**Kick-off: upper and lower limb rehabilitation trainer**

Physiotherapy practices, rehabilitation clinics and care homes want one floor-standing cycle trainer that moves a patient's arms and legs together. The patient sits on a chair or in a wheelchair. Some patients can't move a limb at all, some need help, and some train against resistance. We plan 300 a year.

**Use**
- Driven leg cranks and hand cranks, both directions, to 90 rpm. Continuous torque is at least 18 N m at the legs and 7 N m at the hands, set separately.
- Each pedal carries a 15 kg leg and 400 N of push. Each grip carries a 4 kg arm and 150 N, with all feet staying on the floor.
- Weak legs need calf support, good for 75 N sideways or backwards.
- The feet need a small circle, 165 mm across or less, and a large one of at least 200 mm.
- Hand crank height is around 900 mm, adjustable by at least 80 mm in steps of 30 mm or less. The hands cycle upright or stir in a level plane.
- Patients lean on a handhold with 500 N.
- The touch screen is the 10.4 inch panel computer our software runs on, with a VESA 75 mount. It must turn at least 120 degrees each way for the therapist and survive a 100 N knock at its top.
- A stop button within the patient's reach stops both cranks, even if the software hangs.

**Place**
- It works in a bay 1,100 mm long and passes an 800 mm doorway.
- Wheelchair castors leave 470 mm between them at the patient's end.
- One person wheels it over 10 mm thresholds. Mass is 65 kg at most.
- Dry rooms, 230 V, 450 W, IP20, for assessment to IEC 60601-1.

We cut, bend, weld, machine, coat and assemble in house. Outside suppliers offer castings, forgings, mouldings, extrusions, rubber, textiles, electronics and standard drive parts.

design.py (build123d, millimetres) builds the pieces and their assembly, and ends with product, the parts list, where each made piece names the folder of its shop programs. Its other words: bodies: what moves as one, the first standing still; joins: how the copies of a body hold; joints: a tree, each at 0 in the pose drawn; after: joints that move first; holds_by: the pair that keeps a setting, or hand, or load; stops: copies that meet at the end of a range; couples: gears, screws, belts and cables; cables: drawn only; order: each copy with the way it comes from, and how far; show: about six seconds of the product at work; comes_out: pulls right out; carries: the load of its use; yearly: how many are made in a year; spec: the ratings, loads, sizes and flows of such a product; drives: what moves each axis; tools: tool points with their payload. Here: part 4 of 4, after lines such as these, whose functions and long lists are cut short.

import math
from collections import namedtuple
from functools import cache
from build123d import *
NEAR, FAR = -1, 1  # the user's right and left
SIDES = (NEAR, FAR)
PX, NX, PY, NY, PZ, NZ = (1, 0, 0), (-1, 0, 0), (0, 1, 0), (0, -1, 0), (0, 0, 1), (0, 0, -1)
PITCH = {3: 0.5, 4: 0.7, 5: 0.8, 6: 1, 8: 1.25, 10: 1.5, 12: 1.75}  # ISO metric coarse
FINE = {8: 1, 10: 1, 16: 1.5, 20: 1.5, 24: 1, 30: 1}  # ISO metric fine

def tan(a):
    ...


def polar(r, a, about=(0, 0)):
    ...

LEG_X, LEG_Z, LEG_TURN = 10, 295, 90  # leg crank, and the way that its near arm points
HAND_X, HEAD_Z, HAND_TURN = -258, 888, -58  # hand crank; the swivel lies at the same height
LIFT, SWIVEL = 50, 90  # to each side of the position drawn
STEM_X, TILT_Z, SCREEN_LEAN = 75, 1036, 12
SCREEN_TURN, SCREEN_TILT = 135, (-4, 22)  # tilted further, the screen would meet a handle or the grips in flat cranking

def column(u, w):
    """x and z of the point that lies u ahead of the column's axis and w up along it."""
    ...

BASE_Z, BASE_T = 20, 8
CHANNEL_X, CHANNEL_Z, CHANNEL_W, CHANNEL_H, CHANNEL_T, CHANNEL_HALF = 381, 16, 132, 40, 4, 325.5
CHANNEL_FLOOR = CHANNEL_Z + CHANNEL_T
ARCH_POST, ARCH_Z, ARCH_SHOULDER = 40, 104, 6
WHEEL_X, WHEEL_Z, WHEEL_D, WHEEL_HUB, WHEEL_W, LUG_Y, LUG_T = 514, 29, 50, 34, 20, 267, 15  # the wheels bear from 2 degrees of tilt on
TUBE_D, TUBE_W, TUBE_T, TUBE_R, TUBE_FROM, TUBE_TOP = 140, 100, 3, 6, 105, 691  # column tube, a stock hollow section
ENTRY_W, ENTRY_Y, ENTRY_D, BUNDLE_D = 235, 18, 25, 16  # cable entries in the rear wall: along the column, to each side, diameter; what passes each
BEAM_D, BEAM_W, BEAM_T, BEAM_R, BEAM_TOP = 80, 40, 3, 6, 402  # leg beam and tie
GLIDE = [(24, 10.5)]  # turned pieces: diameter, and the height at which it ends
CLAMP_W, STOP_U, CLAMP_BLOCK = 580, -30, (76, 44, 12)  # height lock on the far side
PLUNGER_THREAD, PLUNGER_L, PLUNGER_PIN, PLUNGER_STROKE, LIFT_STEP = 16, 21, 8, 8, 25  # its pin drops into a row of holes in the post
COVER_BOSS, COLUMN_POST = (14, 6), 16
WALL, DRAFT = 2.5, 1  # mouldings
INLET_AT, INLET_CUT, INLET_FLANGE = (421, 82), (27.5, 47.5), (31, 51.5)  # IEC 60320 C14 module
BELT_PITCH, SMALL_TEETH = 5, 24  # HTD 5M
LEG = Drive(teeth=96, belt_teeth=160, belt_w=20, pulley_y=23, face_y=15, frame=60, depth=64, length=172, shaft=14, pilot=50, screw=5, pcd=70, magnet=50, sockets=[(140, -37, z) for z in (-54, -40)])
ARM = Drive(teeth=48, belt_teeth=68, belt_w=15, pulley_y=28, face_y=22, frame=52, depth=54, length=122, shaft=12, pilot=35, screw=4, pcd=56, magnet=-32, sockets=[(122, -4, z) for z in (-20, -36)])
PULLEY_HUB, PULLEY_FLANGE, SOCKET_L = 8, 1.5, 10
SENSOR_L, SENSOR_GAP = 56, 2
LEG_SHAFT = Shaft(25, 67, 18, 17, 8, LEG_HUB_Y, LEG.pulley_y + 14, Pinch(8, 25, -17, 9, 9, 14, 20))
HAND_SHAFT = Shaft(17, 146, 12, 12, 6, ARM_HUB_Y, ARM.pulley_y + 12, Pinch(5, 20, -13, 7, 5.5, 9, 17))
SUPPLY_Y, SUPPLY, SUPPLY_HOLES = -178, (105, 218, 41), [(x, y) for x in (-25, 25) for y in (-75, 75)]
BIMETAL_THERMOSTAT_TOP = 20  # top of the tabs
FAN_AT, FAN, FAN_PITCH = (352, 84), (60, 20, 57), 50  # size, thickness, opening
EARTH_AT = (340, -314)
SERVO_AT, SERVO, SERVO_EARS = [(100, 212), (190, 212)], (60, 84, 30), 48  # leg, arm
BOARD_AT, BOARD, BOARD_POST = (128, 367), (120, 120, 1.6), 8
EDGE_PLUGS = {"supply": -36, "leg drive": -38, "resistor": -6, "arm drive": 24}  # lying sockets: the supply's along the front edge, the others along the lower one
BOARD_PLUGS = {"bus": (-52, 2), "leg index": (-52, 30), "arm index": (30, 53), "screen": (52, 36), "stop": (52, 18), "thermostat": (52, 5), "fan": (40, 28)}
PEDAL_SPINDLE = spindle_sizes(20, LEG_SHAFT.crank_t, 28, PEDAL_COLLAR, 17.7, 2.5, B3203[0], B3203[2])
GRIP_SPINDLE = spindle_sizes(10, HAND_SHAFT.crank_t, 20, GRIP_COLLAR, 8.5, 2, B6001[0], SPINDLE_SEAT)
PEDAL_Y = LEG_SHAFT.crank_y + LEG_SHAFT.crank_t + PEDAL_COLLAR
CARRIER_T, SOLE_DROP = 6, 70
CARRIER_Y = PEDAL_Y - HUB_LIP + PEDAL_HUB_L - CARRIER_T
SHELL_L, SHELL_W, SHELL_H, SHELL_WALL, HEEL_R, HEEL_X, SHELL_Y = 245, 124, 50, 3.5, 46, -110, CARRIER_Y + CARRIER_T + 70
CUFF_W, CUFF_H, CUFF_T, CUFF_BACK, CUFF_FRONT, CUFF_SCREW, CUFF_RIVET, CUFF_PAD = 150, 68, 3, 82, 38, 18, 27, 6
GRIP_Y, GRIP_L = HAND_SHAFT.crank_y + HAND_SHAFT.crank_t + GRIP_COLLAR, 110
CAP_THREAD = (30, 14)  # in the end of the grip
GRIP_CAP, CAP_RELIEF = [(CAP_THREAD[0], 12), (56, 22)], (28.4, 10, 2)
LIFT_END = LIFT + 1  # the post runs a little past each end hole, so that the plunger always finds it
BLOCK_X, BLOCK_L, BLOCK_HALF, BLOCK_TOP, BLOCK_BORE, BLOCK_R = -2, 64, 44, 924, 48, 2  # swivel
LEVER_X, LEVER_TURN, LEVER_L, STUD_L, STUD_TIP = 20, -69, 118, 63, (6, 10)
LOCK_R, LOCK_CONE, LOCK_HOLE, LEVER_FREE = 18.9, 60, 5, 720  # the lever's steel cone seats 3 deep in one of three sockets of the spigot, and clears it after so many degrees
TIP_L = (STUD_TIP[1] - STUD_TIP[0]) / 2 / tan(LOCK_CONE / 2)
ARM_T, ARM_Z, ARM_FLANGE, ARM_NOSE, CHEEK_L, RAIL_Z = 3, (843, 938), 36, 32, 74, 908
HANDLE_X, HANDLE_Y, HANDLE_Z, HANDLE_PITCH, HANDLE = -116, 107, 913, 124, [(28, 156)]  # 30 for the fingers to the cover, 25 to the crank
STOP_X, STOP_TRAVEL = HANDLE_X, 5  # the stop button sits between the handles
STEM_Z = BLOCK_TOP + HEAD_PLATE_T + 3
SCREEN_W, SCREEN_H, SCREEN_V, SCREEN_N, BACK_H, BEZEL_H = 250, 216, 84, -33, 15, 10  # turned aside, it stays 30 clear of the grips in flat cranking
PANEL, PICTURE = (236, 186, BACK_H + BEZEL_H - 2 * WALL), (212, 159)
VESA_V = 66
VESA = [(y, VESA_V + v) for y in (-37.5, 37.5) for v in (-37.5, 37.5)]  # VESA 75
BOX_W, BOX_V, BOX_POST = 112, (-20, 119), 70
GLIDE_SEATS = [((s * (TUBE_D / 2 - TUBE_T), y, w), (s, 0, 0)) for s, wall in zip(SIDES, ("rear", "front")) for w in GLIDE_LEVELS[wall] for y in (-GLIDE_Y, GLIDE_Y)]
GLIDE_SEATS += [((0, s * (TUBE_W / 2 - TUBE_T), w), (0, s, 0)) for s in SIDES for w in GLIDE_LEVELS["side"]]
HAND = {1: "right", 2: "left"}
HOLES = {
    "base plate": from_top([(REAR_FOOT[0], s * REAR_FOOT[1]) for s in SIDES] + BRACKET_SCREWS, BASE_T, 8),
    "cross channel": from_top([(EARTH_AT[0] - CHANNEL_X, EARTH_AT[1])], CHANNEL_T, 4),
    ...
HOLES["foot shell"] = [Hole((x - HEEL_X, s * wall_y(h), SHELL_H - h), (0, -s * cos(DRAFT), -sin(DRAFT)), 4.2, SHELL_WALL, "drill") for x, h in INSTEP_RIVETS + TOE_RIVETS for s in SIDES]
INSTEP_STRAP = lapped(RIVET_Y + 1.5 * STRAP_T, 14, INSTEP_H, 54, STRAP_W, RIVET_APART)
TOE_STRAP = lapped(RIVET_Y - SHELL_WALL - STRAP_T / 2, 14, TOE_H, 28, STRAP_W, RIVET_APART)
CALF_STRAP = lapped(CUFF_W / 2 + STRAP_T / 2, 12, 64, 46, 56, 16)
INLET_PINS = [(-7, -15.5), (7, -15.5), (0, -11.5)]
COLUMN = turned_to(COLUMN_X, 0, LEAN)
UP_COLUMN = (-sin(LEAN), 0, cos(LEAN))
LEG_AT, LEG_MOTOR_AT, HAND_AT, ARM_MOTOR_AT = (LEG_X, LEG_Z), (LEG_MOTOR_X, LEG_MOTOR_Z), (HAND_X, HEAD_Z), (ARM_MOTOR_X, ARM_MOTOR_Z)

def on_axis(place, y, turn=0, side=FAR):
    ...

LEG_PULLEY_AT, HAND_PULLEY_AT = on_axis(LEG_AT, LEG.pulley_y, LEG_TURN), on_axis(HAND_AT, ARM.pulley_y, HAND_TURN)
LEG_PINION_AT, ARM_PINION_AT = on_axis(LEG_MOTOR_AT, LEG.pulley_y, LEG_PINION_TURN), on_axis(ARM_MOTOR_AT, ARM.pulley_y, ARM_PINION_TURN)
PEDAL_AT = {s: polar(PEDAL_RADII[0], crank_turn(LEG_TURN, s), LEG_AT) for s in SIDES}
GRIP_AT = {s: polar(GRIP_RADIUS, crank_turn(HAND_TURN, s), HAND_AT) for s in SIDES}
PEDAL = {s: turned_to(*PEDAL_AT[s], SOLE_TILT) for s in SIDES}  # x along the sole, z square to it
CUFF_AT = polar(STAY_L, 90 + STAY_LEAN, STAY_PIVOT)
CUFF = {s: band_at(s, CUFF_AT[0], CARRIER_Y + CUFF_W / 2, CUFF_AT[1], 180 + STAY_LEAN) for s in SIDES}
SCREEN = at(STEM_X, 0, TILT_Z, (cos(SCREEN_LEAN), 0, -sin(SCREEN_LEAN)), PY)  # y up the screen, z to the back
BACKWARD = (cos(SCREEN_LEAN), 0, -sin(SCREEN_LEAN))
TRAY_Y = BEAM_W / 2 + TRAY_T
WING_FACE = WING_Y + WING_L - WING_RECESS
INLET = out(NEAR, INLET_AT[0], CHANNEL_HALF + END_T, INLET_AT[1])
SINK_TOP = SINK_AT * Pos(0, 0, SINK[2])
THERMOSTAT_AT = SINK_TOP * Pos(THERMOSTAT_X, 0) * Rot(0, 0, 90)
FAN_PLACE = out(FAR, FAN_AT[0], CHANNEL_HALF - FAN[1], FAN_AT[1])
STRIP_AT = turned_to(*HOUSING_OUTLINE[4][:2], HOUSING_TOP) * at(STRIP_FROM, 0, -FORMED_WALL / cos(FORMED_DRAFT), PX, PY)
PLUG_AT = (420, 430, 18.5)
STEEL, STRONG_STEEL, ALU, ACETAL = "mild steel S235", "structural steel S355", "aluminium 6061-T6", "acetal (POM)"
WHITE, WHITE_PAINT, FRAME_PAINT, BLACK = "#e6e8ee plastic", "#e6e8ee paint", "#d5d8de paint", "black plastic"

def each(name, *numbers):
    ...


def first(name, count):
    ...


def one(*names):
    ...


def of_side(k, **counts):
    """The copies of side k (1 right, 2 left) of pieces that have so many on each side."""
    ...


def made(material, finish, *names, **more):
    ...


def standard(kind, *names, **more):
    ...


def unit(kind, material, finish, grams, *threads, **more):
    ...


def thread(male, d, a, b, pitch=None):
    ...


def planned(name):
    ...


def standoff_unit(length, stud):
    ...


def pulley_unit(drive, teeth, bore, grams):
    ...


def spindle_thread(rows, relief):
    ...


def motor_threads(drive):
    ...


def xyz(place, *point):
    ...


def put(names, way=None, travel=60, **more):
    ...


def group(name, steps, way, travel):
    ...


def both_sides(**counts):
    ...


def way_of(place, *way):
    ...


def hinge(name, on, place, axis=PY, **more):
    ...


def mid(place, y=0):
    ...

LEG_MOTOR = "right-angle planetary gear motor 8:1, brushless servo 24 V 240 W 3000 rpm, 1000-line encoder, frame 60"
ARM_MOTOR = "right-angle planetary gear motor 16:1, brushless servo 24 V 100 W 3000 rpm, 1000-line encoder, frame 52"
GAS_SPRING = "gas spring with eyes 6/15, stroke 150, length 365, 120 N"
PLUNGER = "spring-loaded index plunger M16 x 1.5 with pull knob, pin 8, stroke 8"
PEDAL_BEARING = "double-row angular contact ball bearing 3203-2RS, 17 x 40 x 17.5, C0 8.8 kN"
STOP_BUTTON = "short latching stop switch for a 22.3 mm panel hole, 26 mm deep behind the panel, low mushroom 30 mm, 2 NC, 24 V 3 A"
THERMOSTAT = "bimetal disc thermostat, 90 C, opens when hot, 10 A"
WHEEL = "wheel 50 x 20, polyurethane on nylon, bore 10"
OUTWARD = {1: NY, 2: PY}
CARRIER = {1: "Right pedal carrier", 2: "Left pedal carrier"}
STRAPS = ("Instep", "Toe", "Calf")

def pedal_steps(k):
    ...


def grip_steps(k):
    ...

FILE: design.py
def drive_steps(limb, motor, index, pulley_at, pinion_at):
    """Bearings, shaft and large pulley; then, once the motor is on, the small pulley and the belt."""
    near, far = ([put(of_side(k, **{f"{limb}_bearing_outer": 1, f"{limb}_bearing_inner": 1}), OUTWARD[k], 140), put(each(f"{limb} circlip", k), OUTWARD[k], 140)] for k in HAND)
    shaft = [
        *group(f"{limb} shaft with bearing", [put(one(f"{limb} shaft")), *near], NY, 300), *far, put(one(f"{limb} key"), way_of(pulley_at, 1, 0, 0), 12),
        put(each("Index sensor", index), PY, 80), put(each("Sensor nut", index), path=[[0, -45, 0], [-60, 0, 0]]),
        *group(f"{limb} pulley with magnet", [put(one(f"{limb} pulley")), put(each("Index magnet", index), NY, 20)], PY, 130), put(each("Pulley screw", 2 * index - 1), way_of(pulley_at, 0, 1, 0), 12),
    ]
    # The endless belt is laid round the large pulley and goes on slack with the small one; the motor then slides to tension it
    finish = [put(one(f"{motor} motor pulley"), PY), put(each("Pulley screw", 2 * index), way_of(pinion_at, 0, 1, 0), 60), put(one(f"{motor} belt"), in_place="wound")]
    return shaft, finish


LEG_SHAFT_STEPS, LEG_BELT_STEPS = drive_steps("Leg", "Leg", 1, LEG_PULLEY_AT, LEG_PINION_AT)
HAND_SHAFT_STEPS, ARM_BELT_STEPS = drive_steps("Hand", "Arm", 2, HAND_PULLEY_AT, ARM_PINION_AT)
ARM_UNIT_STEPS = [
    put(one("End plate")), put(one("Spigot"), PX), put(one("Arm channel"), NX), put(one("Arm cheek"), NY), put(one("Arm hub"), NY, 100), put(first("Cross bar", 2), NY, 140),
    put(one("Stop button", "Stop head"), PZ), put(one("Stop contacts"), path=[[0, 0, -40], [0, -120, 0]]), *HAND_SHAFT_STEPS,
    put(one("Arm gearmotor", "Arm gearmotor shaft"), NY, 120), put(first("Arm motor washer", 4), PY), put(first("Arm motor screw", 4), PY), *ARM_BELT_STEPS,
    *group("swivel", [put(one("Swivel block")), put(["Swivel bush-1"], NX), put(["Swivel bush-2"], PX), put(first("Swivel stop", 2), PX)], PX, 100),
    put(one("Stop ring"), PX), put(first("Ring screw", 3), PX),
]
HEAD_PLATE_STEPS = [
    put(one("Head plate")), put(one("Stem pin"), PZ), *[put([f"Turn stop-{k + 1}"], -Vector(h.along), 20) for k, h in enumerate(HOLES["stem pin"])], put(first("Stem O-ring", 2), PZ, 70),
    *both_sides(Head_standoff=2),
]
SCREEN_STEPS = [
    put(one("Screen back")), put(one("Touch computer"), -Vector(BACKWARD)), put(one("Bezel"), -Vector(BACKWARD)), put(first("Bezel screw", 4), BACKWARD),
]
STEM_STEPS = [
    put(one("Stem")), put(one("Fold pin"), PY), *both_sides(Friction_washer=1), put(one("Yoke"), PZ, 80), put(one("Tilt bolt"), NY, 80), put(one("Disc spring"), PY), put(one("Tilt nut"), PY),
]
POST_STEPS = [
    put(one("Post")), put(one("Post plate"), PZ), put(["Spring nut-1"], -Vector(UP_COLUMN), 160), put(one("Upper spring screw"), PY),
    put(one("Gas spring tube", "Gas spring rod"), NY, 20), put(["Spring nut-2"], NY, 20),
]


def run(body, d, *points):
    """A cable's way on one body: straights between the points, and a bend at each."""
    points, way = [Vector(p) for p in points], []
    lengths = [(b - a).length for a, b in zip(points, points[1:])]
    heads = [(b - a).normalized() for a, b in zip(points, points[1:])]
    way.append((points[0], heads[0]))
    for k, corner in enumerate(points[1:-1]):
        cut = min(3.5 * d * tan(heads[k].get_angle(heads[k + 1]) / 2), (corner - way[-1][0]).length, lengths[k + 1])
        way += [(corner - heads[k] * cut, heads[k]), (corner + heads[k + 1] * cut, heads[k + 1])]
    way.append((points[-1], heads[-1]))
    return [[body, xyz(Location(), *p), xyz(Location(), *h)] for (p, h), (before, _) in zip(way, [(points[0] + PZ, 0)] + way) if (p - before).length > 0.5]


def cable(d, colour, **runs):
    return {"d": d, "finish": f"{colour} rubber", "through": [p for body, points in runs.items() for p in run(body.replace("_", " "), d, *points)]}


def in_column(u, y, w):
    x, z = column(u, w)
    return x, y, z


def from_board(name, y, dx=0, dz=0):
    """From that plug of the board straight out to y."""
    x, z = BOARD_AT[0] + BOARD_PLUGS[name][0] + dx, BOARD_AT[1] + BOARD_PLUGS[name][1] + dz
    return (x, -BEAM_W / 2 - BOARD_POST - BOARD[2], z), (x, y, z)


def from_edge(name, offset, reach):
    """From one pole of a lying socket, straight out over the board's edge."""
    y = -BEAM_W / 2 - BOARD_POST - BOARD[2] - 4
    if name == "supply":
        return [(BOARD_AT[0] + BOARD[0] / 2 + r, y, BOARD_AT[1] + EDGE_PLUGS[name] + offset) for r in (-10, reach)]
    return [(BOARD_AT[0] + EDGE_PLUGS[name] + offset, y, BOARD_AT[1] - BOARD[1] / 2 - r) for r in (-8, reach)]


def to_far_wing(dx, z):
    """From beside the tray, ahead of its edge and over the leg motor, through the left cover's window."""
    return (262 + dx, -34, 232), (272 + dx, 26, 210), (304 + dx, 26, 146), (304 + dx, 26, z), (304 + dx, 84, z)


def drive_plug(k, dx, way, reach):
    """From a plug on top of a servo drive, or below it, so far straight on."""
    x, z = SERVO_AT[k][0] + dx, SERVO_AT[k][1] + way * (SERVO[1] / 2 + 2)
    return (x, PLUGS_Y, z), (x, PLUGS_Y, z + way * reach)


def socket(place, drive, k, way, reach):
    """Straight into a motor's socket."""
    x, y, z = drive.sockets[k]
    return [xyz(on_axis(place, drive.face_y), x + way * (SOCKET_L / 2 + r), y, z) for r in (reach, 0)]


def supply_terminal(k, z):
    x, y = CHANNEL_X + 9.5 * k, SUPPLY_Y - 98
    return (x, y, CHANNEL_FLOOR + 17), (x, y, z)


def inlet_tab(x, z):
    return [xyz(INLET, x, z, -32), (INLET_AT[0] + x, SUPPLY_Y - 98, INLET_AT[1] + z)]


def into_column(y, w):
    """Through a grommet in the column tube, and down into the service loop."""
    return in_column(-105, y, ENTRY_W + w), in_column(-40, y, ENTRY_W + w), in_column(-40, y, LOOP_W)


def up_post(y):
    return in_column(POST_WAY, y, LOOP_W), in_column(POST_WAY, y, 880)


PLUGS_Y, POST_WAY, LOOP_W = -TRAY_Y - 21, 14, 190
EARTH_END = (EARTH_AT[0] + 20, EARTH_AT[1], CHANNEL_FLOOR + 3.3)
LEG_SENSOR_AT, ARM_SENSOR_AT = polar(LEG.magnet, LEG_TURN, LEG_AT), polar(ARM.magnet, HAND_TURN, HAND_AT)
LEG_SENSOR_END, ARM_SENSOR_END = (drive.pulley_y + PULLEY_HUB - SENSOR_GAP - SENSOR_L for drive in (LEG, ARM))
# Rails and what hangs on them
#   230 V, 2 A: mains plug, cord, inlet (slow fuses of 4 A, two-pole switch), brown and blue wires to the power supply; earth to its own screw on the frame, and on to the supply's case.
#   24 V, 18.8 A: power supply, red and black 2.5 mm2 to the controller board and its 20 A fuse. Behind a 3 A fuse it feeds the touch computer (0.7 A, screen cable, with CAN),
#     both index sensors (15 mA each, index cables, to inputs of the controller), the fan (0.1 A) and, through the heat sink's thermostat, both stop channels (stop cable, four cores).
#   Stop, two channels: one contact of the button drops the 35 A relay K1 and so the drives' supply; the other drops K2. The safe torque off inputs of both drives (in the violet cable)
#     hang on the first contact and on K2 in series, as does the bus's precharge through 8.2 ohm; K1 closes only above 22 V. Either channel stops both cranks without software; the screen stays on.
#     The controller reads both channels and the bus, and doesn't start again if a contact has stuck.
#   24 V behind K1, 16 A: leg drive (11.2 A at 90 rpm and rated torque, which is its input limit) and arm drive (4.7 A), red and black 2.5 mm2; 16.9 A with all the rest.
#     The brake chopper holds the bus under 26.5 V: the braking resistor (7.9 A, white leads) takes 205 W, and the cranks give back 197 W at most. Its sink sheds 130 W for good.
#   Motors: three phases of 1.5 mm2 from their 30 A drives (orange; leg 12 A rated, 16 A peak; arm 5 A, 6 A); encoders: 5 V, 0.1 A from their drives (grey).
#     There are no holding brakes; the supply has its own fan. No two sockets of the board are alike, but for those of the two drives.
#   5 V, 0.5 A and 3.3 V, 0.1 A: regulators on the board, for the chopper's gate driver, the controller and CAN (violet, from the board to both drives).
# A tie behind each grommet keeps the pull of the service loop off the plugs.
CABLES = [
    cable(6.8, "black", frame=[xyz(INLET, 0, -40, 13), (INLET_AT[0], -WING_FACE - 10, 24), (490, -WING_FACE - 10, 3.5), (490, -250, 3.5), (490, 325, 3.5), (PLUG_AT[0], 372, PLUG_AT[2]), (PLUG_AT[0], PLUG_AT[1] - 30, PLUG_AT[2])]),
    cable(2.4, "brown", frame=[*inlet_tab(4, 14), *supply_terminal(4, 58)[::-1]]),
    cable(2.4, "blue", frame=[*inlet_tab(-4, 14), *supply_terminal(3, 58)[::-1]]),
    cable(2.4, "green", frame=[xyz(INLET, *INLET_PINS[2], -32), (INLET_AT[0], -286, 70.5), (396, -286, 58), (392, EARTH_END[1] - 2, 42), (380, *EARTH_END[1:]), EARTH_END]),
    cable(2.4, "green", frame=[EARTH_END, (372, *EARTH_END[1:]), (378, -296, 52), (388, -284, 64), *supply_terminal(2, 62)[::-1]]),
    *[cable(3.4, colour, frame=[*supply_terminal(k, 68), (CHANNEL_X + 9.5 * k, -130 + s * 5, 68), (308 + s * 3, -100, 68), (308 + s * 3, -53, 68), (308 + s * 3, -53, 128), (262 + s * 3, -53, 205), (236 + s * 3, -44, 290), *from_edge("supply", s * 3.6, 38 + s * 3)[::-1]]) for colour, k, s in (("red", -2, -1), ("black", -1, 1))],
    *[cable(3.4, colour, frame=[*from_edge(name, s * 2.5, 20), *drive_plug(k, -10 + s * 4, 1, 12)[::-1]]) for k, name in enumerate(("leg drive", "arm drive")) for colour, s in (("red", -1), ("black", 1))],
    *[cable(2.8, "white", frame=[*from_edge("resistor", s * 2.5, 26 - s * 2), (150, -55, 278 + s * 2), (236, -55, 272 + s * 2), *to_far_wing(s * 3, 66), (CHANNEL_X + s * 5, 104, 66), xyz(SINK_TOP, s * 5, -66, 13), xyz(SINK_TOP, s * 5, -49, 13)]) for s in SIDES],
    *[cable(1.6, "yellow", frame=[*from_board("thermostat", -48, 0, s), (214, -48, 340 + s), (250, -48, 262), *to_far_wing(s, 74), (350, 104, 90 + s), xyz(THERMOSTAT_AT, s * 6, 0, 40), xyz(THERMOSTAT_AT, s * 6, 0, BIMETAL_THERMOSTAT_TOP)]) for s in SIDES],
    *[cable(1.4, colour, frame=[*from_board("fan", -50, 0, s), (206, -50, 350 + s), (246, -50, 266), *to_far_wing(s, 80), (326 + s, 104, 84), xyz(FAN_PLACE, -FAN[0] / 2 + 0.7, 9 + s, -20), xyz(FAN_PLACE, -FAN[0] / 2 + 0.7, 9 + s, 0)]) for colour, s in (("red", -1), ("black", 1))],
    cable(4, "violet", frame=[*from_board("bus", -54), (76, -54, 295), *drive_plug(0, -22, 1, 12)[::-1]]),
    cable(4, "violet", frame=[*drive_plug(0, 20, 1, 15), *drive_plug(1, -22, 1, 15)[::-1]]),
    cable(3.5, "grey", frame=[*from_board("leg index", -52), (LEG_SENSOR_AT[0], -52, LEG_SENSOR_AT[1]), (LEG_SENSOR_AT[0], LEG_SENSOR_END, LEG_SENSOR_AT[1])]),
    cable(7, "orange", frame=[*drive_plug(0, -12, -1, 31), *socket(LEG_MOTOR_AT, LEG, 0, -1, 100)]),
    cable(5, "grey", frame=[*drive_plug(0, 12, -1, 21), (200, -31, 147), *socket(LEG_MOTOR_AT, LEG, 1, -1, 25)]),
    cable(7, "orange", frame=[*drive_plug(1, -12, -1, 25), (240, -46, 146), *into_column(14, -2)], lift=[*up_post(14), (122, 4, 852), (122, 2, 882), (92, 2, 882)], swivel=socket(ARM_MOTOR_AT, ARM, 0, 1, 30)),
    cable(5, "grey", frame=[*drive_plug(1, 12, -1, 18), (236, -40, 154), *into_column(-15, -4.7)], lift=[*up_post(-14), (116, -7, 856), (116, -6, 889), (92, -6, 889)], swivel=[(-14, -6, 889), (-27, -6, 889), *socket(ARM_MOTOR_AT, ARM, 1, 1, 6)]),
    cable(3.5, "grey", frame=[*from_board("arm index", -52), (200, -52, 370), (262, -36, 215), *into_column(19, 5)], lift=[*up_post(19.5), (112, 12, 858), (112, 3, 896), (92, 3, 896)],
          swivel=[(-14, 3, 896), (-36, 3, 896), (-40, -45, 896), (-200, -45, 896), (-232, -45, ARM_SENSOR_AT[1]), (ARM_SENSOR_AT[0], -45, ARM_SENSOR_AT[1]), (ARM_SENSOR_AT[0], ARM_SENSOR_END, ARM_SENSOR_AT[1])]),
    cable(4, "grey", frame=[*from_board("stop", -53), (214, -53, 330), (262, -42, 205), *into_column(23, -1)], lift=[*up_post(23.5), (124, 16, 850), (124, 9.5, 890), (92, 9.5, 890)],
          swivel=[(-14, 9.5, 890), (-34, 9.5, 890), (-34, 9.5, 928), (-80, 9.5, 928), (-92, 9.5, 914), (STOP_X + 10, 9.5, 914)]),
    cable(5, "black", frame=[*from_board("screen", -56), (218, -56, 346), (266, -50, 210), *into_column(-20.5, 5)], lift=[*up_post(-21), (100, -17, 872), (STEM_X + 2, 0, 910), (STEM_X + 2, 0, 935)],
          screen_turn=[(STEM_X + 2, 0, 990), (STEM_X + 10, 0, 1016), (STEM_X + 10, 0, TILT_Z + 8)], screen_tilt=[xyz(SCREEN, 0, VESA_V, n) for n in (SCREEN_N + 14, SCREEN_N - WALL + 4)]),
]

product = {
    "name": "Upper and lower limb rehabilitation trainer",
    "yearly": 300,
    "pieces": {
        **made(STEEL, FRAME_PAINT, "Base plate", "Castor stop", "Cross channel", "Nose plate", "Channel end"),
        **made(STRONG_STEEL, FRAME_PAINT, "Wheel lug"),
        **made(STEEL, FRAME_PAINT, "Gusset", "Collar", "Clamp block", "Cover boss", "Tie", "Leg hub"),
        **made(STEEL, "zinc steel", "Motor bracket", "Tray", "Wing arch", *CARRIER.values(), "Pedal hub", "Head plate", "Stem pin", "Spigot", "End plate", "Stop ring", "Arm cheek", "Arm hub", "Cross bar"),
        **made(STRONG_STEEL, "zinc steel", "Yoke"),
        **made(STEEL, FRAME_PAINT, "Leg beam", threads=planned("leg beam")),
        **made(STEEL, "zinc steel", "Arm channel", threads=planned("arm channel")),
        **made(STEEL, FRAME_PAINT, "Column tube", threads=planned("column tube")),
        **made(ALU, "black paint", "Calf stay"),
        **made("steel C45", "blackened steel", "Leg shaft", "Hand shaft"),
        **made("alloy steel 42CrMo4", "blackened steel", "Pedal spindle", threads=spindle_thread(*PEDAL_SPINDLE)),  # from bar that is sold quenched and tempered
        **made("alloy steel 42CrMo4", "blackened steel", "Grip spindle", threads=spindle_thread(*GRIP_SPINDLE)),
        **made(ALU, "aluminium", "Leg crank", threads=planned("leg crank")),
        **made(ALU, "aluminium", "Hand crank", threads=planned("hand crank")),
        **made(ALU, "aluminium", "Swivel block", "Handle spacer", "Bearing spacer"),
        **made(ALU, "aluminium", "Grip core", threads=[thread(False, CAP_THREAD[0], (0, 0, GRIP_L), (0, 0, GRIP_L - CAP_THREAD[1]), FINE[CAP_THREAD[0]])]),
        **made(ALU, "#8f9096 anodised aluminium", "Stem"),
        **made(ALU, "black paint", "Handle"),
        **made("aluminium 6063-T6", WHITE_PAINT, "Post"),
        **made(ALU, WHITE_PAINT, "Post plate"),
        **made("aluminium 6063-T6", "black anodised aluminium", "Heat sink"),
        **made("phosphor bronze", "bronze", "Swivel bush"),
        **made("phenolic laminate", "brown plastic", "Friction washer"),
        **made(ACETAL, "white plastic", "Glide", threads=[thread(True, GLIDE[0][0], (0, 0, 0), (0, 0, GLIDE[0][1]), FINE[GLIDE[0][0]])]),
        **made(ACETAL, BLACK, "Guard disc"),
        **made(ACETAL, BLACK, "Grip cap", threads=[thread(True, CAP_THREAD[0], (0, 0, 0), (0, 0, CAP_RELIEF[1]), FINE[CAP_THREAD[0]])]),
        **made("ABS V0", WHITE, "Right body cover", "Left body cover", "Right wing", "Left wing"),
        **made("ABS", WHITE, "Crank disc", "Seam strip", "Right head cover", "Left head cover", "Right arm cover", "Left arm cover", "Hub cover", "Screen back", "Bezel", "Rear box"),
        **made("PA6-GF30", WHITE, "Foot shell"),
        **made("aluminium 5052-H32", "black paint", "Calf cuff"),
        **made("foam", "black foam", "Calf pad"),
        **made("fabric", "black fabric", "Heel band", *[f"{name} {half}" for name in STRAPS for half in ("strap", "tongue")]),
        **made("rubber EPDM", "black rubber", "Wiper", "Grip sleeve"),
        **made("FR4", "green", "Controller board"),
        **standard("BEARING 6005", "Leg bearing outer", "Leg bearing inner"),
        **standard("BEARING 6003", "Hand bearing outer", "Hand bearing inner"),
        **standard("BEARING 6001", "Spindle bearing outer", "Spindle bearing inner"),
        **standard("ISO7380 M3x8", "Board screw", "Hub cover screw"),
        **standard("ISO7380 M4x6", "Drive screw", "Tray screw", "Earth screw"),
        **standard("ISO7380 M4x8", "Supply screw"),
        **standard("ISO7380 M3x6", "Thermostat screw"),
        **standard("ISO7380 M4x10", "Resistor screw", "Sink screw", "Arch screw"),
        **standard("ISO7380 M4x10", "Top screw", "Disc screw", finish=WHITE_PAINT),
        **standard("ISO7380 M4x22", "Fan screw"),
        **standard("ISO7380 M8x16", "Pedal screw"),
        **standard("ISO4762 M5x20", "Hand pinch screw", finish="zinc steel"),
        **standard("ISO4762 M8x25", "Leg pinch screw"),
        **standard("ISO7380 M4x8", "Wing screw", "Head screw", "Box screw", finish=WHITE_PAINT),
        **standard("ISO7380 M4x10", "Body screw", finish="zinc steel"),
        **standard("ISO7380 M4x12", "Ring screw"),
        **standard("ISO7380 M5x8", "Cuff screw"),
        **standard("ISO7380 M5x10", "Spindle screw"),
        **standard("ISO7380 M6x12", "Stay pivot"),
        **standard("ISO7380 M6x16", "Hand crank screw", finish="zinc steel"),
        **standard("ISO7380 M6x25", "Upper spring screw"),
        **standard("ISO7380 M8x20", "Leg crank screw"),
        **standard("ISO4762 M4x12", "Arm motor screw"),
        **standard("ISO4762 M5x10", "Swivel stop"),
        **standard("ISO4762 M5x12", "Leg motor screw"),
        **standard("ISO4017 M6x40", "Lower spring screw"),
        **standard("ISO4762 M6x60", "Handle screw"),
        **standard("ISO4762 M6x80", "Head bolt"),
        **standard("ISO4762 M8x16", "Bracket screw"),
        **standard("ISO4762 M10x65", "Tilt bolt"),
        **standard("ISO10642 M4x8", "Shell screw"),
        **standard("ISO4026 M5x8", "Pulley screw"),
        **standard("ISO4026 M6x10", "Stem screw"),
        **standard("ISO4026 M8x25", "Lift stop"),
        **standard("TAPPING 2.9x9.5", "Bezel screw"),
        **standard("ISO4032 M6", "Spring nut"),
        **standard("ISO4032 M10", "Foot nut"),
        **standard("CLINCH M4", "Drive nut"),
        **standard("ISO4035 M8x1", "Sensor nut"),
        **standard("ISO7040 M10", "Tilt nut"),
        **standard("ISO7089 M4", "Arm motor washer"),
        **standard("ISO7089 M8", "Bracket washer"),
        **standard("ISO2338 5x8", "Turn stop"),
        **standard("ISO2338 6x50", "Fold pin"),
        **standard("RIVET 4x8.5", "Instep rivet"),
        **standard("RIVET 4x6.5", "Toe rivet"),
        **standard("RIVET 4x6", "Calf rivet"),
        **standard("STANDOFF M3x8", "Board standoff"),
        **standard("MAGNET 5x3", "Index magnet"),
        **standard("ORING 30x2", "Stem O-ring"),
        "Spindle washer": unit("large washer ISO7093 M5, 15 x 1", "steel", "zinc steel", 1.2),
        "Pedal washer": unit("large washer ISO7093 M8, 24 x 2", "steel", "zinc steel", 6.2),
        "Pedal bearing outer": unit(PEDAL_BEARING, "bearing steel 100Cr6", "steel", 65),
        "Pedal bearing inner": unit(PEDAL_BEARING, "bearing steel 100Cr6", "steel", 31),
        **{f"{name} washer": unit("large washer ISO7093 M4, 12 x 1", "steel", "blackened steel", 0.8) for name in STRAPS},
        **{f"{name} {kind} tape": unit(f"sew-on {kind} tape of a hook-and-loop fastener, {sizes.hook.width} wide, cut to length", "fabric", "black fabric", 3, flexible=True) for name, sizes in zip(STRAPS, (INSTEP_STRAP, TOE_STRAP, CALF_STRAP)) for kind in ("hook", "loop")},
        "Crank plug": unit("blanking plug M20 x 1.5, nylon", "pa6", WHITE, 4, thread(True, 20, (0, 0, 0), (0, 0, -8), FINE[20])),
        "Stay washer": unit("shim ring 6 x 12 x 1, steel, DIN 988", "steel", "steel", 0.7),
        "Earth washer": unit("serrated lock washer DIN 6798 A 4.3", "spring steel", "zinc steel", 0.2),
        "Cable tie": unit("cable tie 3.6 x 140, nylon, 180 N", "pa66", "white plastic", 0.7, flexible=True),
        "Hand crank washer": unit("heavy washer DIN 7349 6.4 x 17 x 3", "steel", "zinc steel", 4.6),
        "Leg crank washer": unit("heavy washer DIN 7349 8.4 x 21 x 4", "steel", "zinc steel", 9.1),
        "Leg circlip": unit("shaft circlip DIN 471 25 x 1.2, groove 23.9 x 1.3", "spring steel", "blackened spring steel", 1.9),
        "Hand circlip": unit("shaft circlip DIN 471 17 x 1, groove 16.2 x 1.1", "spring steel", "blackened spring steel", 0.8),
        "Leg key": unit("parallel key DIN 6885 A 8 x 7 x 20", "steel C45", "steel", 8),
        "Hand key": unit("parallel key DIN 6885 A 5 x 5 x 20", "steel C45", "steel", 3.7),
        "Disc spring": unit("disc spring DIN 2093 B, 20 x 10.2 x 0.8, 748 N", "spring steel 51CrV4", "blackened steel", 1.5, flexible=True),
        "Housing standoff": standoff_unit(40, 8),
        "Cover prop": standoff_unit(40, 6),
        "Arch standoff": standoff_unit(ARCH_POST, 6),
        "Column standoff": standoff_unit(COLUMN_POST, 8),
        "Head standoff": standoff_unit(10, 8),
        "Screen standoff": standoff_unit(BOX_POST, 12),
        "Thumb screw": unit("knurled thumb screw DIN 653 M6 x 12", "stainless steel 303", "stainless steel", 19, thread(True, 6, (0, 0, 0), (0, 0, -12))),
        "Rear foot": unit("rubber foot 50 x 20 with M8 stud", "rubber", "black rubber", 60, thread(True, 8, (0, 0, 0), (0, 0, BASE_T))),
        "Front foot": unit("rubber foot 70 x 16 with M10 x 15 stud", "rubber", "black rubber", 100, thread(True, 10, (0, 0, 0), (0, 0, 15))),
        "Grommet": unit("cable grommet for a 25 mm hole in a 3 mm wall, bore 19", "rubber", "black rubber", 3),
        "Wheel tyre": unit(WHEEL, "polyurethane", BLACK, 24),
        "Wheel hub": unit(WHEEL, "pa6", "grey plastic", 18),
        "Wheel axle": unit("shoulder screw ISO 7379 10 x 16, M8", "steel", "blackened steel", 24, thread(True, 8, (0, 0, -16), (0, 0, -16 - 13))),
        "Leg gearmotor": unit(LEG_MOTOR, "aluminium and steel", "dark grey paint", 3000, *motor_threads(LEG)),
        "Leg gearmotor shaft": unit(LEG_MOTOR, "steel C45", "steel", 65),
        "Arm gearmotor": unit(ARM_MOTOR, "aluminium and steel", "dark grey paint", 1600, *motor_threads(ARM)),
        "Arm gearmotor shaft": unit(ARM_MOTOR, "steel C45", "steel", 42),
        "Leg pulley": pulley_unit(LEG, LEG.teeth, LEG_SHAFT.d, 590),
        "Leg motor pulley": pulley_unit(LEG, SMALL_TEETH, LEG.shaft, 68),
        "Hand pulley": pulley_unit(ARM, ARM.teeth, HAND_SHAFT.d, 175),
        "Arm motor pulley": pulley_unit(ARM, SMALL_TEETH, ARM.shaft, 59),
        "Leg belt": unit("timing belt round-tooth 5 mm, 20 wide, endless, 800 long, 160 teeth", "rubber", "black rubber", 54, flexible=True),
        "Arm belt": unit("timing belt round-tooth 5 mm, 15 wide, endless, 340 long, 68 teeth", "rubber", "black rubber", 17, flexible=True),
        "Index sensor": unit("Hall proximity sensor M8 x 1 x 56, 24 V, NPN, with an M8 plug at its tail", "brass", "nickel", 20, thread(True, 8, (0, 0, 0), (0, 0, SENSOR_L), 1)),
        "Power supply": unit("enclosed medical power supply 24 V 450 W, 18.8 A, 218 x 105 x 41, with fan", "aluminium", "aluminium", 1190, *[thread(False, 4, (x, y, 0), (x, y, 5)) for x, y in SUPPLY_HOLES]),
        "Braking resistor": unit("aluminium-clad braking resistor 3.3 ohm 150 W, 300 W for 3 minutes", "aluminium", "aluminium", 180),
        "Thermostat body": unit(THERMOSTAT, "phenolic", BLACK, 2.4),
        "Thermostat cap": unit(THERMOSTAT, "aluminium", "aluminium", 0.8),
        "Thermostat bracket": unit(THERMOSTAT, "zinc steel", "zinc steel", 1.5),
        "Thermostat tabs": unit(THERMOSTAT, "tinned brass", "tin", 1.4),
        "Fan": unit("fan 60 x 60 x 20, 24 V 2 W, 35 m3/h", "pbt", BLACK, 50),
        "Servo drive": unit("four-quadrant brushless servo drive 24 V, 15 A rated, 30 A peak, CAN, safe torque off input", "aluminium", BLACK, 210),
        "Earth terminal": unit("ring terminal M4, insulated, for two wires of 1 mm2", "copper", "tin", 1.2),
        "Mains inlet": unit("IEC appliance inlet with switch and fuse, C14, 10 A, snap-in, 2 mm", "pa6", BLACK, 30),
        "Cord connector": unit("angled appliance connector IEC 60320 C13, 10 A, of the mains cord", "PVC", BLACK, 30),
        "Mains plug": unit("European mains plug CEE 7/7, 10 A, cord 3 x 1 mm2", "PVC", BLACK, 45),
        "Gas spring tube": unit(GAS_SPRING, STEEL, "black paint", 90),
        "Gas spring rod": unit(GAS_SPRING, "steel C35", "chrome", 47),
        "Plunger body": unit(PLUNGER, "steel", "blackened steel", 62, thread(True, PLUNGER_THREAD, (0, 0, 0), (0, 0, -PLUNGER_L), FINE[PLUNGER_THREAD])),
        "Height knob": unit(PLUNGER, "hardened steel and pa6", BLACK, 35),
        "Clamp lever": unit("adjustable clamping lever M12 x 63, steel stud with a 60 degree cone point, lever 118 mm, zinc", "zinc die casting", "black powder coat", 320, thread(True, 12, (0, 0, 0), (0, 0, TIP_L - STUD_L))),
        "Stop head": unit(STOP_BUTTON, "pa6", "#2a1416 plastic", 12),
        "Stop button": unit(STOP_BUTTON, "pa6", BLACK, 12, thread(True, 22, (0, 0, -0.5), (0, 0, -13), 1.5)),
        "Stop contacts": unit(STOP_BUTTON, "pa6", "grey plastic", 32, thread(False, 22, (0, 0, -ARM_T), (0, 0, -13), 1.5)),
        "Touch computer": unit("open-frame touch panel computer 10.4 inch, 9 to 36 V 15 W, CAN, VESA 75", "glass and aluminium", "black glass", 920, *[thread(False, 4, (y, v - SCREEN_V, 0), (y, v - SCREEN_V, -8)) for y, v in VESA]),
    },
    "bodies": {
        "frame": one("Base plate"),
        "leg crank": one("Leg shaft", "Leg key", "Leg pulley", "Pulley screw", "Index magnet") + first("Disc screw", 6)
        + [c for name in ("Leg bearing inner", "Leg circlip", "Leg crank", "Crank disc", "Leg crank washer", "Leg crank screw", "Leg pinch screw", "Crank plug", "Pedal spindle", "Pedal bearing inner", "Pedal washer", "Pedal screw") for c in first(name, 2)],
        "leg motor": one("Leg gearmotor shaft", "Leg motor pulley") + ["Pulley screw-2"],
        **{f"{HAND[k]} pedal": one(CARRIER[k]) + of_side(k, Pedal_hub=1, Pedal_bearing_outer=1, Foot_shell=1, Shell_screw=4, Heel_band=1, Calf_stay=1, Stay_washer=2, Stay_pivot=1, Thumb_screw=1, Calf_cuff=1, Calf_pad=1, Cuff_screw=2)
           + of_side(k, **{f"{name}_{part}": n for name in STRAPS for part, n in (("strap", 1), ("hook_tape", 1), ("loop_tape", 1), ("tongue", 1), ("washer", 4), ("rivet", 4))}) for k in HAND},
        **{f"{HAND[k]} wheel": of_side(k, Wheel_tyre=1, Wheel_hub=1) for k in HAND},
        "height knob": one("Height knob"),
        "lift": one("Post", "Post plate", "Gas spring tube", "Upper spring screw", "Swivel block", "Head plate", "Right head cover", "Left head cover", "Stem pin")
        + [c for name in ("Spring nut", "Swivel bush", "Swivel stop", "Turn stop", "Stem O-ring") for c in first(name, 2)] + [c for name in ("Head bolt", "Head standoff", "Head screw") for c in first(name, 4)],
        "clamp lever": one("Clamp lever"),
        "stop button": one("Stop head"),
        "swivel": one("Spigot", "End plate", "Stop ring", "Arm channel", "Arm cheek", "Arm hub", "Arm gearmotor", "Arm belt", "Stop button", "Stop contacts", "Right arm cover", "Left arm cover") + first("Ring screw", 3) + ["Index sensor-2", "Sensor nut-2"]
        + [c for name in ("Cross bar", "Hand bearing outer", "Handle") for c in first(name, 2)] + [c for name in ("Arm motor washer", "Arm motor screw", "Handle spacer", "Handle screw") for c in first(name, 4)],
        "hand crank": one("Hand shaft", "Hand key", "Hand pulley") + ["Pulley screw-3", "Index magnet-2"] + first("Hub cover screw", 4) + first("Spindle bearing inner", 4)
        + [c for name in ("Hand bearing inner", "Hand circlip", "Hand crank", "Hub cover", "Hand crank washer", "Hand crank screw", "Hand pinch screw", "Grip spindle", "Bearing spacer", "Spindle washer", "Spindle screw") for c in first(name, 2)],
        "arm motor": one("Arm gearmotor shaft", "Arm motor pulley") + ["Pulley screw-4"],
        **{f"{HAND[k]} grip": of_side(k, Grip_core=1, Guard_disc=1, Grip_sleeve=1, Grip_cap=1, Spindle_bearing_outer=2) for k in HAND},
        "screen turn": one("Stem", "Stem screw", "Fold pin") + first("Friction washer", 2),
        "screen tilt": one("Yoke", "Tilt bolt", "Disc spring", "Tilt nut", "Screen back", "Touch computer", "Bezel", "Rear box") + [c for name in ("Bezel screw", "Screen standoff", "Box screw") for c in first(name, 4)],
    },
    "joins": [
        # MIG welds; the post and its plate are TIG welded
        *[[a, b, "weld"] for a, b in (one("Base plate", "Cross channel"), one("Castor stop", "Base plate"), one("Nose plate", "Cross channel"), one("Base plate", "Leg beam"), one("Leg beam", "Leg hub"), one("Leg beam", "Tie"), one("Tie", "Column tube"), one("Column tube", "Collar"), one("Column tube", "Clamp block"), one("Post", "Post plate"), one("Head plate", "Stem pin"), one("End plate", "Spigot"), one("End plate", "Arm channel"), one("Arm channel", "Arm hub"), one("Arm channel", "Arm cheek"), one("Arm cheek", "Arm hub"), one("Arm cheek", "End plate"))],
        *[[f"{a}-{k}", f"{b}-1", "weld"] for a, b in (("Channel end", "Cross channel"), ("Wheel lug", "Cross channel"), ("Gusset", "Cross channel"), ("Gusset", "Column tube"), ("Cross bar", "Arm channel"), ("Cross bar", "Arm cheek")) for k in HAND],
        *[[c, "Column tube-1", "weld"] for c in first("Cover boss", 6)],
        *[[f"Pedal hub-{k}", f"{CARRIER[k]}-1", "weld"] for k in HAND],
        *[[f"{a}-{k}", f"{b}-{k}", how] for a, b, how in (("Pedal bearing outer", "Pedal hub", "press"), ("Calf pad", "Calf cuff", "glue"), ("Grip sleeve", "Grip core", "press")) for k in HAND],
        *[[f"{name} {tape} tape-{k}", f"{name} {half}-{k}", "sew"] for name in STRAPS for tape, half in (("hook", "strap"), ("loop", "tongue")) for k in HAND],
        *[[f"{limb} crank-{k}", f"{limb} shaft-1", "clamp"] for limb in ("Leg", "Hand") for k in HAND],
        *[[f"{a}-{k}", f"{b}-1", "press"] for a, b in (("Leg bearing inner", "Leg shaft"), ("Hand bearing inner", "Hand shaft"), ("Swivel bush", "Swivel block"), ("Turn stop", "Stem pin")) for k in HAND],
        *[[f"Spindle bearing outer-{2 * k + i}", hub, "press"] for k, hub in enumerate(first("Grip core", 2)) for i in (1, 2)],
        *[[f"{limb} circlip-{k}", f"{limb} shaft-1", "snap"] for limb in ("Leg", "Hand") for k in HAND],
        *[[c, "Tray-1", "press"] for c in first("Board standoff", 4) + first("Drive nut", 4)],
        ["Fold pin-1", "Stem-1", "press"],
        ["Index magnet-1", "Leg pulley-1", "glue"], ["Index magnet-2", "Hand pulley-1", "glue"], ["Wiper-1", "Collar-1", "glue"],
        ["Mains inlet-1", "Channel end-1", "snap"], ["Seam strip-1", "Right body cover-1", "glue"],
        ["Cord connector-1", "Mains inlet-1", "press"],  # the connector's sprung contacts grip the pins
        # The cranks reverse, so all screws in the turning parts, the spindles, the glides, the lift stop and the stem screw are set with medium threadlocker
    ],
    "joints": [
        hinge("leg crank", "frame", mid(LEG_AT)),
        hinge("leg motor", "frame", mid(LEG_MOTOR_AT, LEG.face_y)),
        *[hinge(f"{HAND[k]} pedal", "leg crank", mid(PEDAL_AT[s], s * PEDAL_Y), holds_by="hand") for k, s in zip(HAND, SIDES)],
        *[hinge(f"{HAND[k]} wheel", "frame", [WHEEL_X, s * (LUG_Y + LUG_T + 8), WHEEL_Z]) for k, s in zip(HAND, SIDES)],
        {"name": "height knob", "type": "slide", "on": "frame", "moves": "height knob", "at": mid(column(0, CLAMP_W), TUBE_W / 2 + CLAMP_BLOCK[2]), "axis": list(PY), "range": [0, PLUNGER_STROKE], "holds_by": one("Height knob", "Plunger body")},
        {"name": "lift", "type": "slide", "on": "frame", "moves": "lift", "at": mid(column(0, CLAMP_W)), "axis": list(UP_COLUMN), "range": [-LIFT_END, LIFT_END], "after": {"height knob": PLUNGER_STROKE}, "holds_by": one("Height knob", "Post")},
        {"name": "clamp lever", "type": "screw", "on": "lift", "moves": "clamp lever", "at": [LEVER_X, -BLOCK_HALF, HEAD_Z], "axis": list(NY), "pitch": PITCH[12], "range": [0, 4440], "comes_out": True},
        hinge("swivel", "lift", [BLOCK_X + BLOCK_L / 2, 0, HEAD_Z], PX, range=[-SWIVEL, SWIVEL], after={"clamp lever": LEVER_FREE}, holds_by=one("Clamp lever", "Spigot")),
        {"name": "stop button", "type": "slide", "on": "swivel", "moves": "stop button", "at": [STOP_X, 0, ARM_Z[1] + 11], "axis": list(NZ), "range": [0, STOP_TRAVEL], "holds_by": one("Stop head", "Stop button")},
        hinge("hand crank", "swivel", mid(HAND_AT)),
        hinge("arm motor", "swivel", mid(ARM_MOTOR_AT, ARM.face_y)),
        *[hinge(f"{HAND[k]} grip", "hand crank", mid(GRIP_AT[s], s * GRIP_Y)) for k, s in zip(HAND, SIDES)],
        hinge("screen turn", "lift", [STEM_X, 0, STEM_Z + 25], PZ, range=[-SCREEN_TURN, SCREEN_TURN], holds_by=["Stem O-ring-1", "Stem-1"]),
        hinge("screen tilt", "screen turn", [STEM_X, 0, TILT_Z], range=list(SCREEN_TILT), holds_by=["Friction washer-1", "Yoke-1"]),
    ],
    "stops": [
        *[{"joint": "lift", "at": s * LIFT_END, "between": one("Post", "Lift stop")} for s in SIDES],
        *[{"joint": "swivel", "at": -s * SWIVEL, "between": ["Stop ring-1", f"Swivel stop-{k}"]} for k, s in zip(HAND, SIDES)],
        *[{"joint": "screen turn", "at": s * SCREEN_TURN, "between": ["Stem screw-1", f"Turn stop-{k}"]} for k, s in zip(HAND, SIDES)],
        {"joint": "screen tilt", "at": SCREEN_TILT[0], "between": one("Yoke", "Fold pin")},
        {"joint": "screen tilt", "at": SCREEN_TILT[1], "between": one("Yoke", "Fold pin")},
    ],
    "couples": [
        {"follows": "leg motor", "drive": "leg crank", "ratio": LEG.teeth / SMALL_TEETH, "between": one("Leg motor pulley", "Leg pulley"), "belt": "Leg belt-1"},
        {"follows": "arm motor", "drive": "hand crank", "ratio": ARM.teeth / SMALL_TEETH, "between": one("Arm motor pulley", "Hand pulley"), "belt": "Arm belt-1"},
    ],
    # 0.76 N m x 32 x 0.85 and 0.32 N m x 32 x 0.83; the drives limit the peaks to what the belts bear
    "drives": [
        {"joint": "leg crank", "by": one("Leg gearmotor", "Leg gearmotor shaft"), "rated": 20.7, "peak": 27, "speed": 540, "brake": False},
        {"joint": "hand crank", "by": one("Arm gearmotor", "Arm gearmotor shaft"), "rated": 8.5, "peak": 10, "speed": 540, "brake": False},
    ],
    "tools": [
        *[{"on": f"Foot shell-{k}", "at": xyz(PEDAL[s], 0, s * SHELL_Y, SHELL_WALL - SOLE_DROP), "payload_kg": 15} for k, s in zip(HAND, SIDES)],
        *[{"on": f"Grip sleeve-{k}", "at": mid(GRIP_AT[s], s * (GRIP_Y + GRIP_L / 2)), "payload_kg": 4} for k, s in zip(HAND, SIDES)],
    ],
    "cables": CABLES,
    "order": [
        put(one("Cross channel")), put(first("Channel end", 2), PZ), put(first("Wheel lug", 2), NZ), put(one("Base plate"), NX), put(one("Castor stop"), PZ), put(one("Nose plate"), PX),
        *group("column", [put(one("Column tube")), put(one("Collar"), PZ), put(one("Clamp block"), PY), *both_sides(Cover_boss=3), *both_sides(Gusset=1)], PZ, 100),
        *group("leg frame", [put(one("Leg beam")), put(one("Leg hub"), NY, 100), put(one("Tie"), PX)], NY, 150),
        put(first("Rear foot", 2), NZ), put(first("Front foot", 2), NZ), put(first("Foot nut", 2), PZ),
        put(one("Wiper"), PZ), put(first("Grommet", 2), way_of(COLUMN, -1, 0, 0)),
        *LEG_SHAFT_STEPS,
        *group("leg motor", [put(one("Motor bracket")), put(one("Leg gearmotor", "Leg gearmotor shaft"), NY, 80), put(first("Leg motor screw", 4), PY)], PY, 150),
        put(first("Bracket washer", 2), PZ, 20), put(first("Bracket screw", 2), PZ, 25), *LEG_BELT_STEPS, put(first("Cover prop", 2), PY),
        put(one("Power supply"), PZ, 150), put(first("Supply screw", 4), NZ), put(one("Mains inlet"), NY), put(one("Earth washer"), PZ), put(one("Earth terminal"), PZ), put(one("Earth screw"), PZ),
        put(one("Fan"), NY, 30), put(first("Fan screw", 4), NY, 30),
        *group("brake", [put(one("Heat sink")), put(one("Braking resistor"), PZ), put(one("Thermostat body", "Thermostat cap", "Thermostat bracket", "Thermostat tabs"), PZ), put(first("Resistor screw", 2) + first("Thermostat screw", 2), PZ)], PZ, 100), put(first("Sink screw", 4), NZ),
        *group("post", POST_STEPS, UP_COLUMN, 700), put(["Spring nut-3"], -Vector(UP_COLUMN), 45), put(one("Lower spring screw"), PY), put(["Spring nut-4"], path=[[0, -15, 0], list(Vector(UP_COLUMN) * -45)]),

        *[put([f"Glide-{k + 1}"], way_of(COLUMN, *n), 20) for k, (_, n) in enumerate(GLIDE_SEATS)], put(one("Lift stop"), PY), put(first("Cable tie", 2), in_place="tied"),
        *group("tray", [put(one("Tray")), put(first("Board standoff", 4) + first("Drive nut", 4), PY), put(one("Controller board"), NY), put(first("Board screw", 4), NY), put(first("Servo drive", 2), NY), put(first("Drive screw", 4), NY)], NY, 100), put(first("Tray screw", 3), NY),
        *group("arm unit", ARM_UNIT_STEPS, PZ, 100), *group("head plate", HEAD_PLATE_STEPS, PZ, 100), put(first("Head bolt", 4), PZ, 100),
        *group("stem", STEM_STEPS, PZ, 80), put(one("Stem screw"), PY),
        *group("screen", SCREEN_STEPS, -Vector(BACKWARD), 40), put(first("Screen standoff", 4), BACKWARD, 40), put(one("Rear box"), BACKWARD, 100), put(first("Box screw", 4), BACKWARD),
        put(one("Right head cover"), NY, 100), put(one("Left head cover"), PY, 100), *both_sides(Head_screw=2), put(one("Clamp lever"), NY),
        put(one("Right arm cover"), NY, 160), put(one("Left arm cover"), PY, 160), *both_sides(Handle_spacer=2), *both_sides(Handle=1), *both_sides(Handle_screw=2),
        *both_sides(Housing_standoff=2, Column_standoff=3, Arch_standoff=2), {"group": "right body cover", "steps": [put(one("Right body cover")), put(one("Seam strip"), way_of(STRIP_AT, 0, -1, 0), 30)]},
        *[put([cover], path=[[0, s * 110, 0], [0, 0, 130], [0, s * 200, 0]]) for cover, s in (("@right body cover", NEAR), ("Left body cover-1", FAR))],
        *both_sides(Body_screw=4, Top_screw=1), put(one("Plunger body", "Height knob"), PY), put(first("Wing arch", 2), PZ, 120), *both_sides(Arch_screw=2),
        put(one("Right wing"), NY, 280), put(one("Left wing"), PY, 280), *both_sides(Wing_screw=2),
        *both_sides(Wheel_tyre=1, Wheel_hub=1), *both_sides(Wheel_axle=1),
        *pedal_steps(1), *pedal_steps(2), *grip_steps(1), *grip_steps(2),
        put(one("Cord connector"), NY), put(one("Mains plug"), PZ),
    ],
    "show": [
        {"move": {"leg crank": 720, "right pedal": -720, "left pedal": -720, "hand crank": 720, "right grip": -720, "left grip": -720}, "seconds": 4, "steady": True},
        {"move": {"height knob": PLUNGER_STROKE, "clamp lever": LEVER_FREE}, "seconds": 0.8},
        {"move": {"lift": LIFT, "swivel": SWIVEL, "screen tilt": 20, "screen turn": 30}, "seconds": 1.2},
        {"move": {"height knob": 0, "clamp lever": 0}, "seconds": 0.8},
        {"move": {"hand crank": 1080, "right grip": -1080, "left grip": -1080}, "seconds": 1.6, "steady": True},
    ],
    "carries": [{"on": ["Foot shell-1"], "newtons": 400}, {"on": ["Grip sleeve-1"], "newtons": 150}],
    "spec": {
        "grams": 53000,
        "volts": 230, "watts": 450, "ip": 20, "mates": [["Yoke-1", "VESA 75"]],
        "loads": [  # the user leans on a handle, a knock on top of the screen, a leg falls outward, a calf presses back
            {"on": "Handle-1", "newtons": 500, "way": list(NZ), "at": [HANDLE_X, -HANDLE_Y, HANDLE_Z]},
            {"on": "Touch computer-1", "newtons": 100, "way": [-v for v in BACKWARD], "at": xyz(SCREEN, 0, SCREEN_V + PANEL[1] / 2, SCREEN_N - WALL)},
            {"on": "Calf stay-1", "newtons": 75, "way": list(NY), "at": xyz(PEDAL[NEAR], CUFF_AT[0], -CARRIER_Y, CUFF_AT[1])},
            {"on": "Calf cuff-1", "newtons": 75, "way": xyz(Location(), *way_of(CUFF[NEAR], 0, 1, 0)), "at": xyz(CUFF[NEAR], 0, CUFF_BACK - CUFF_T, 0)},
        ],
    },
}
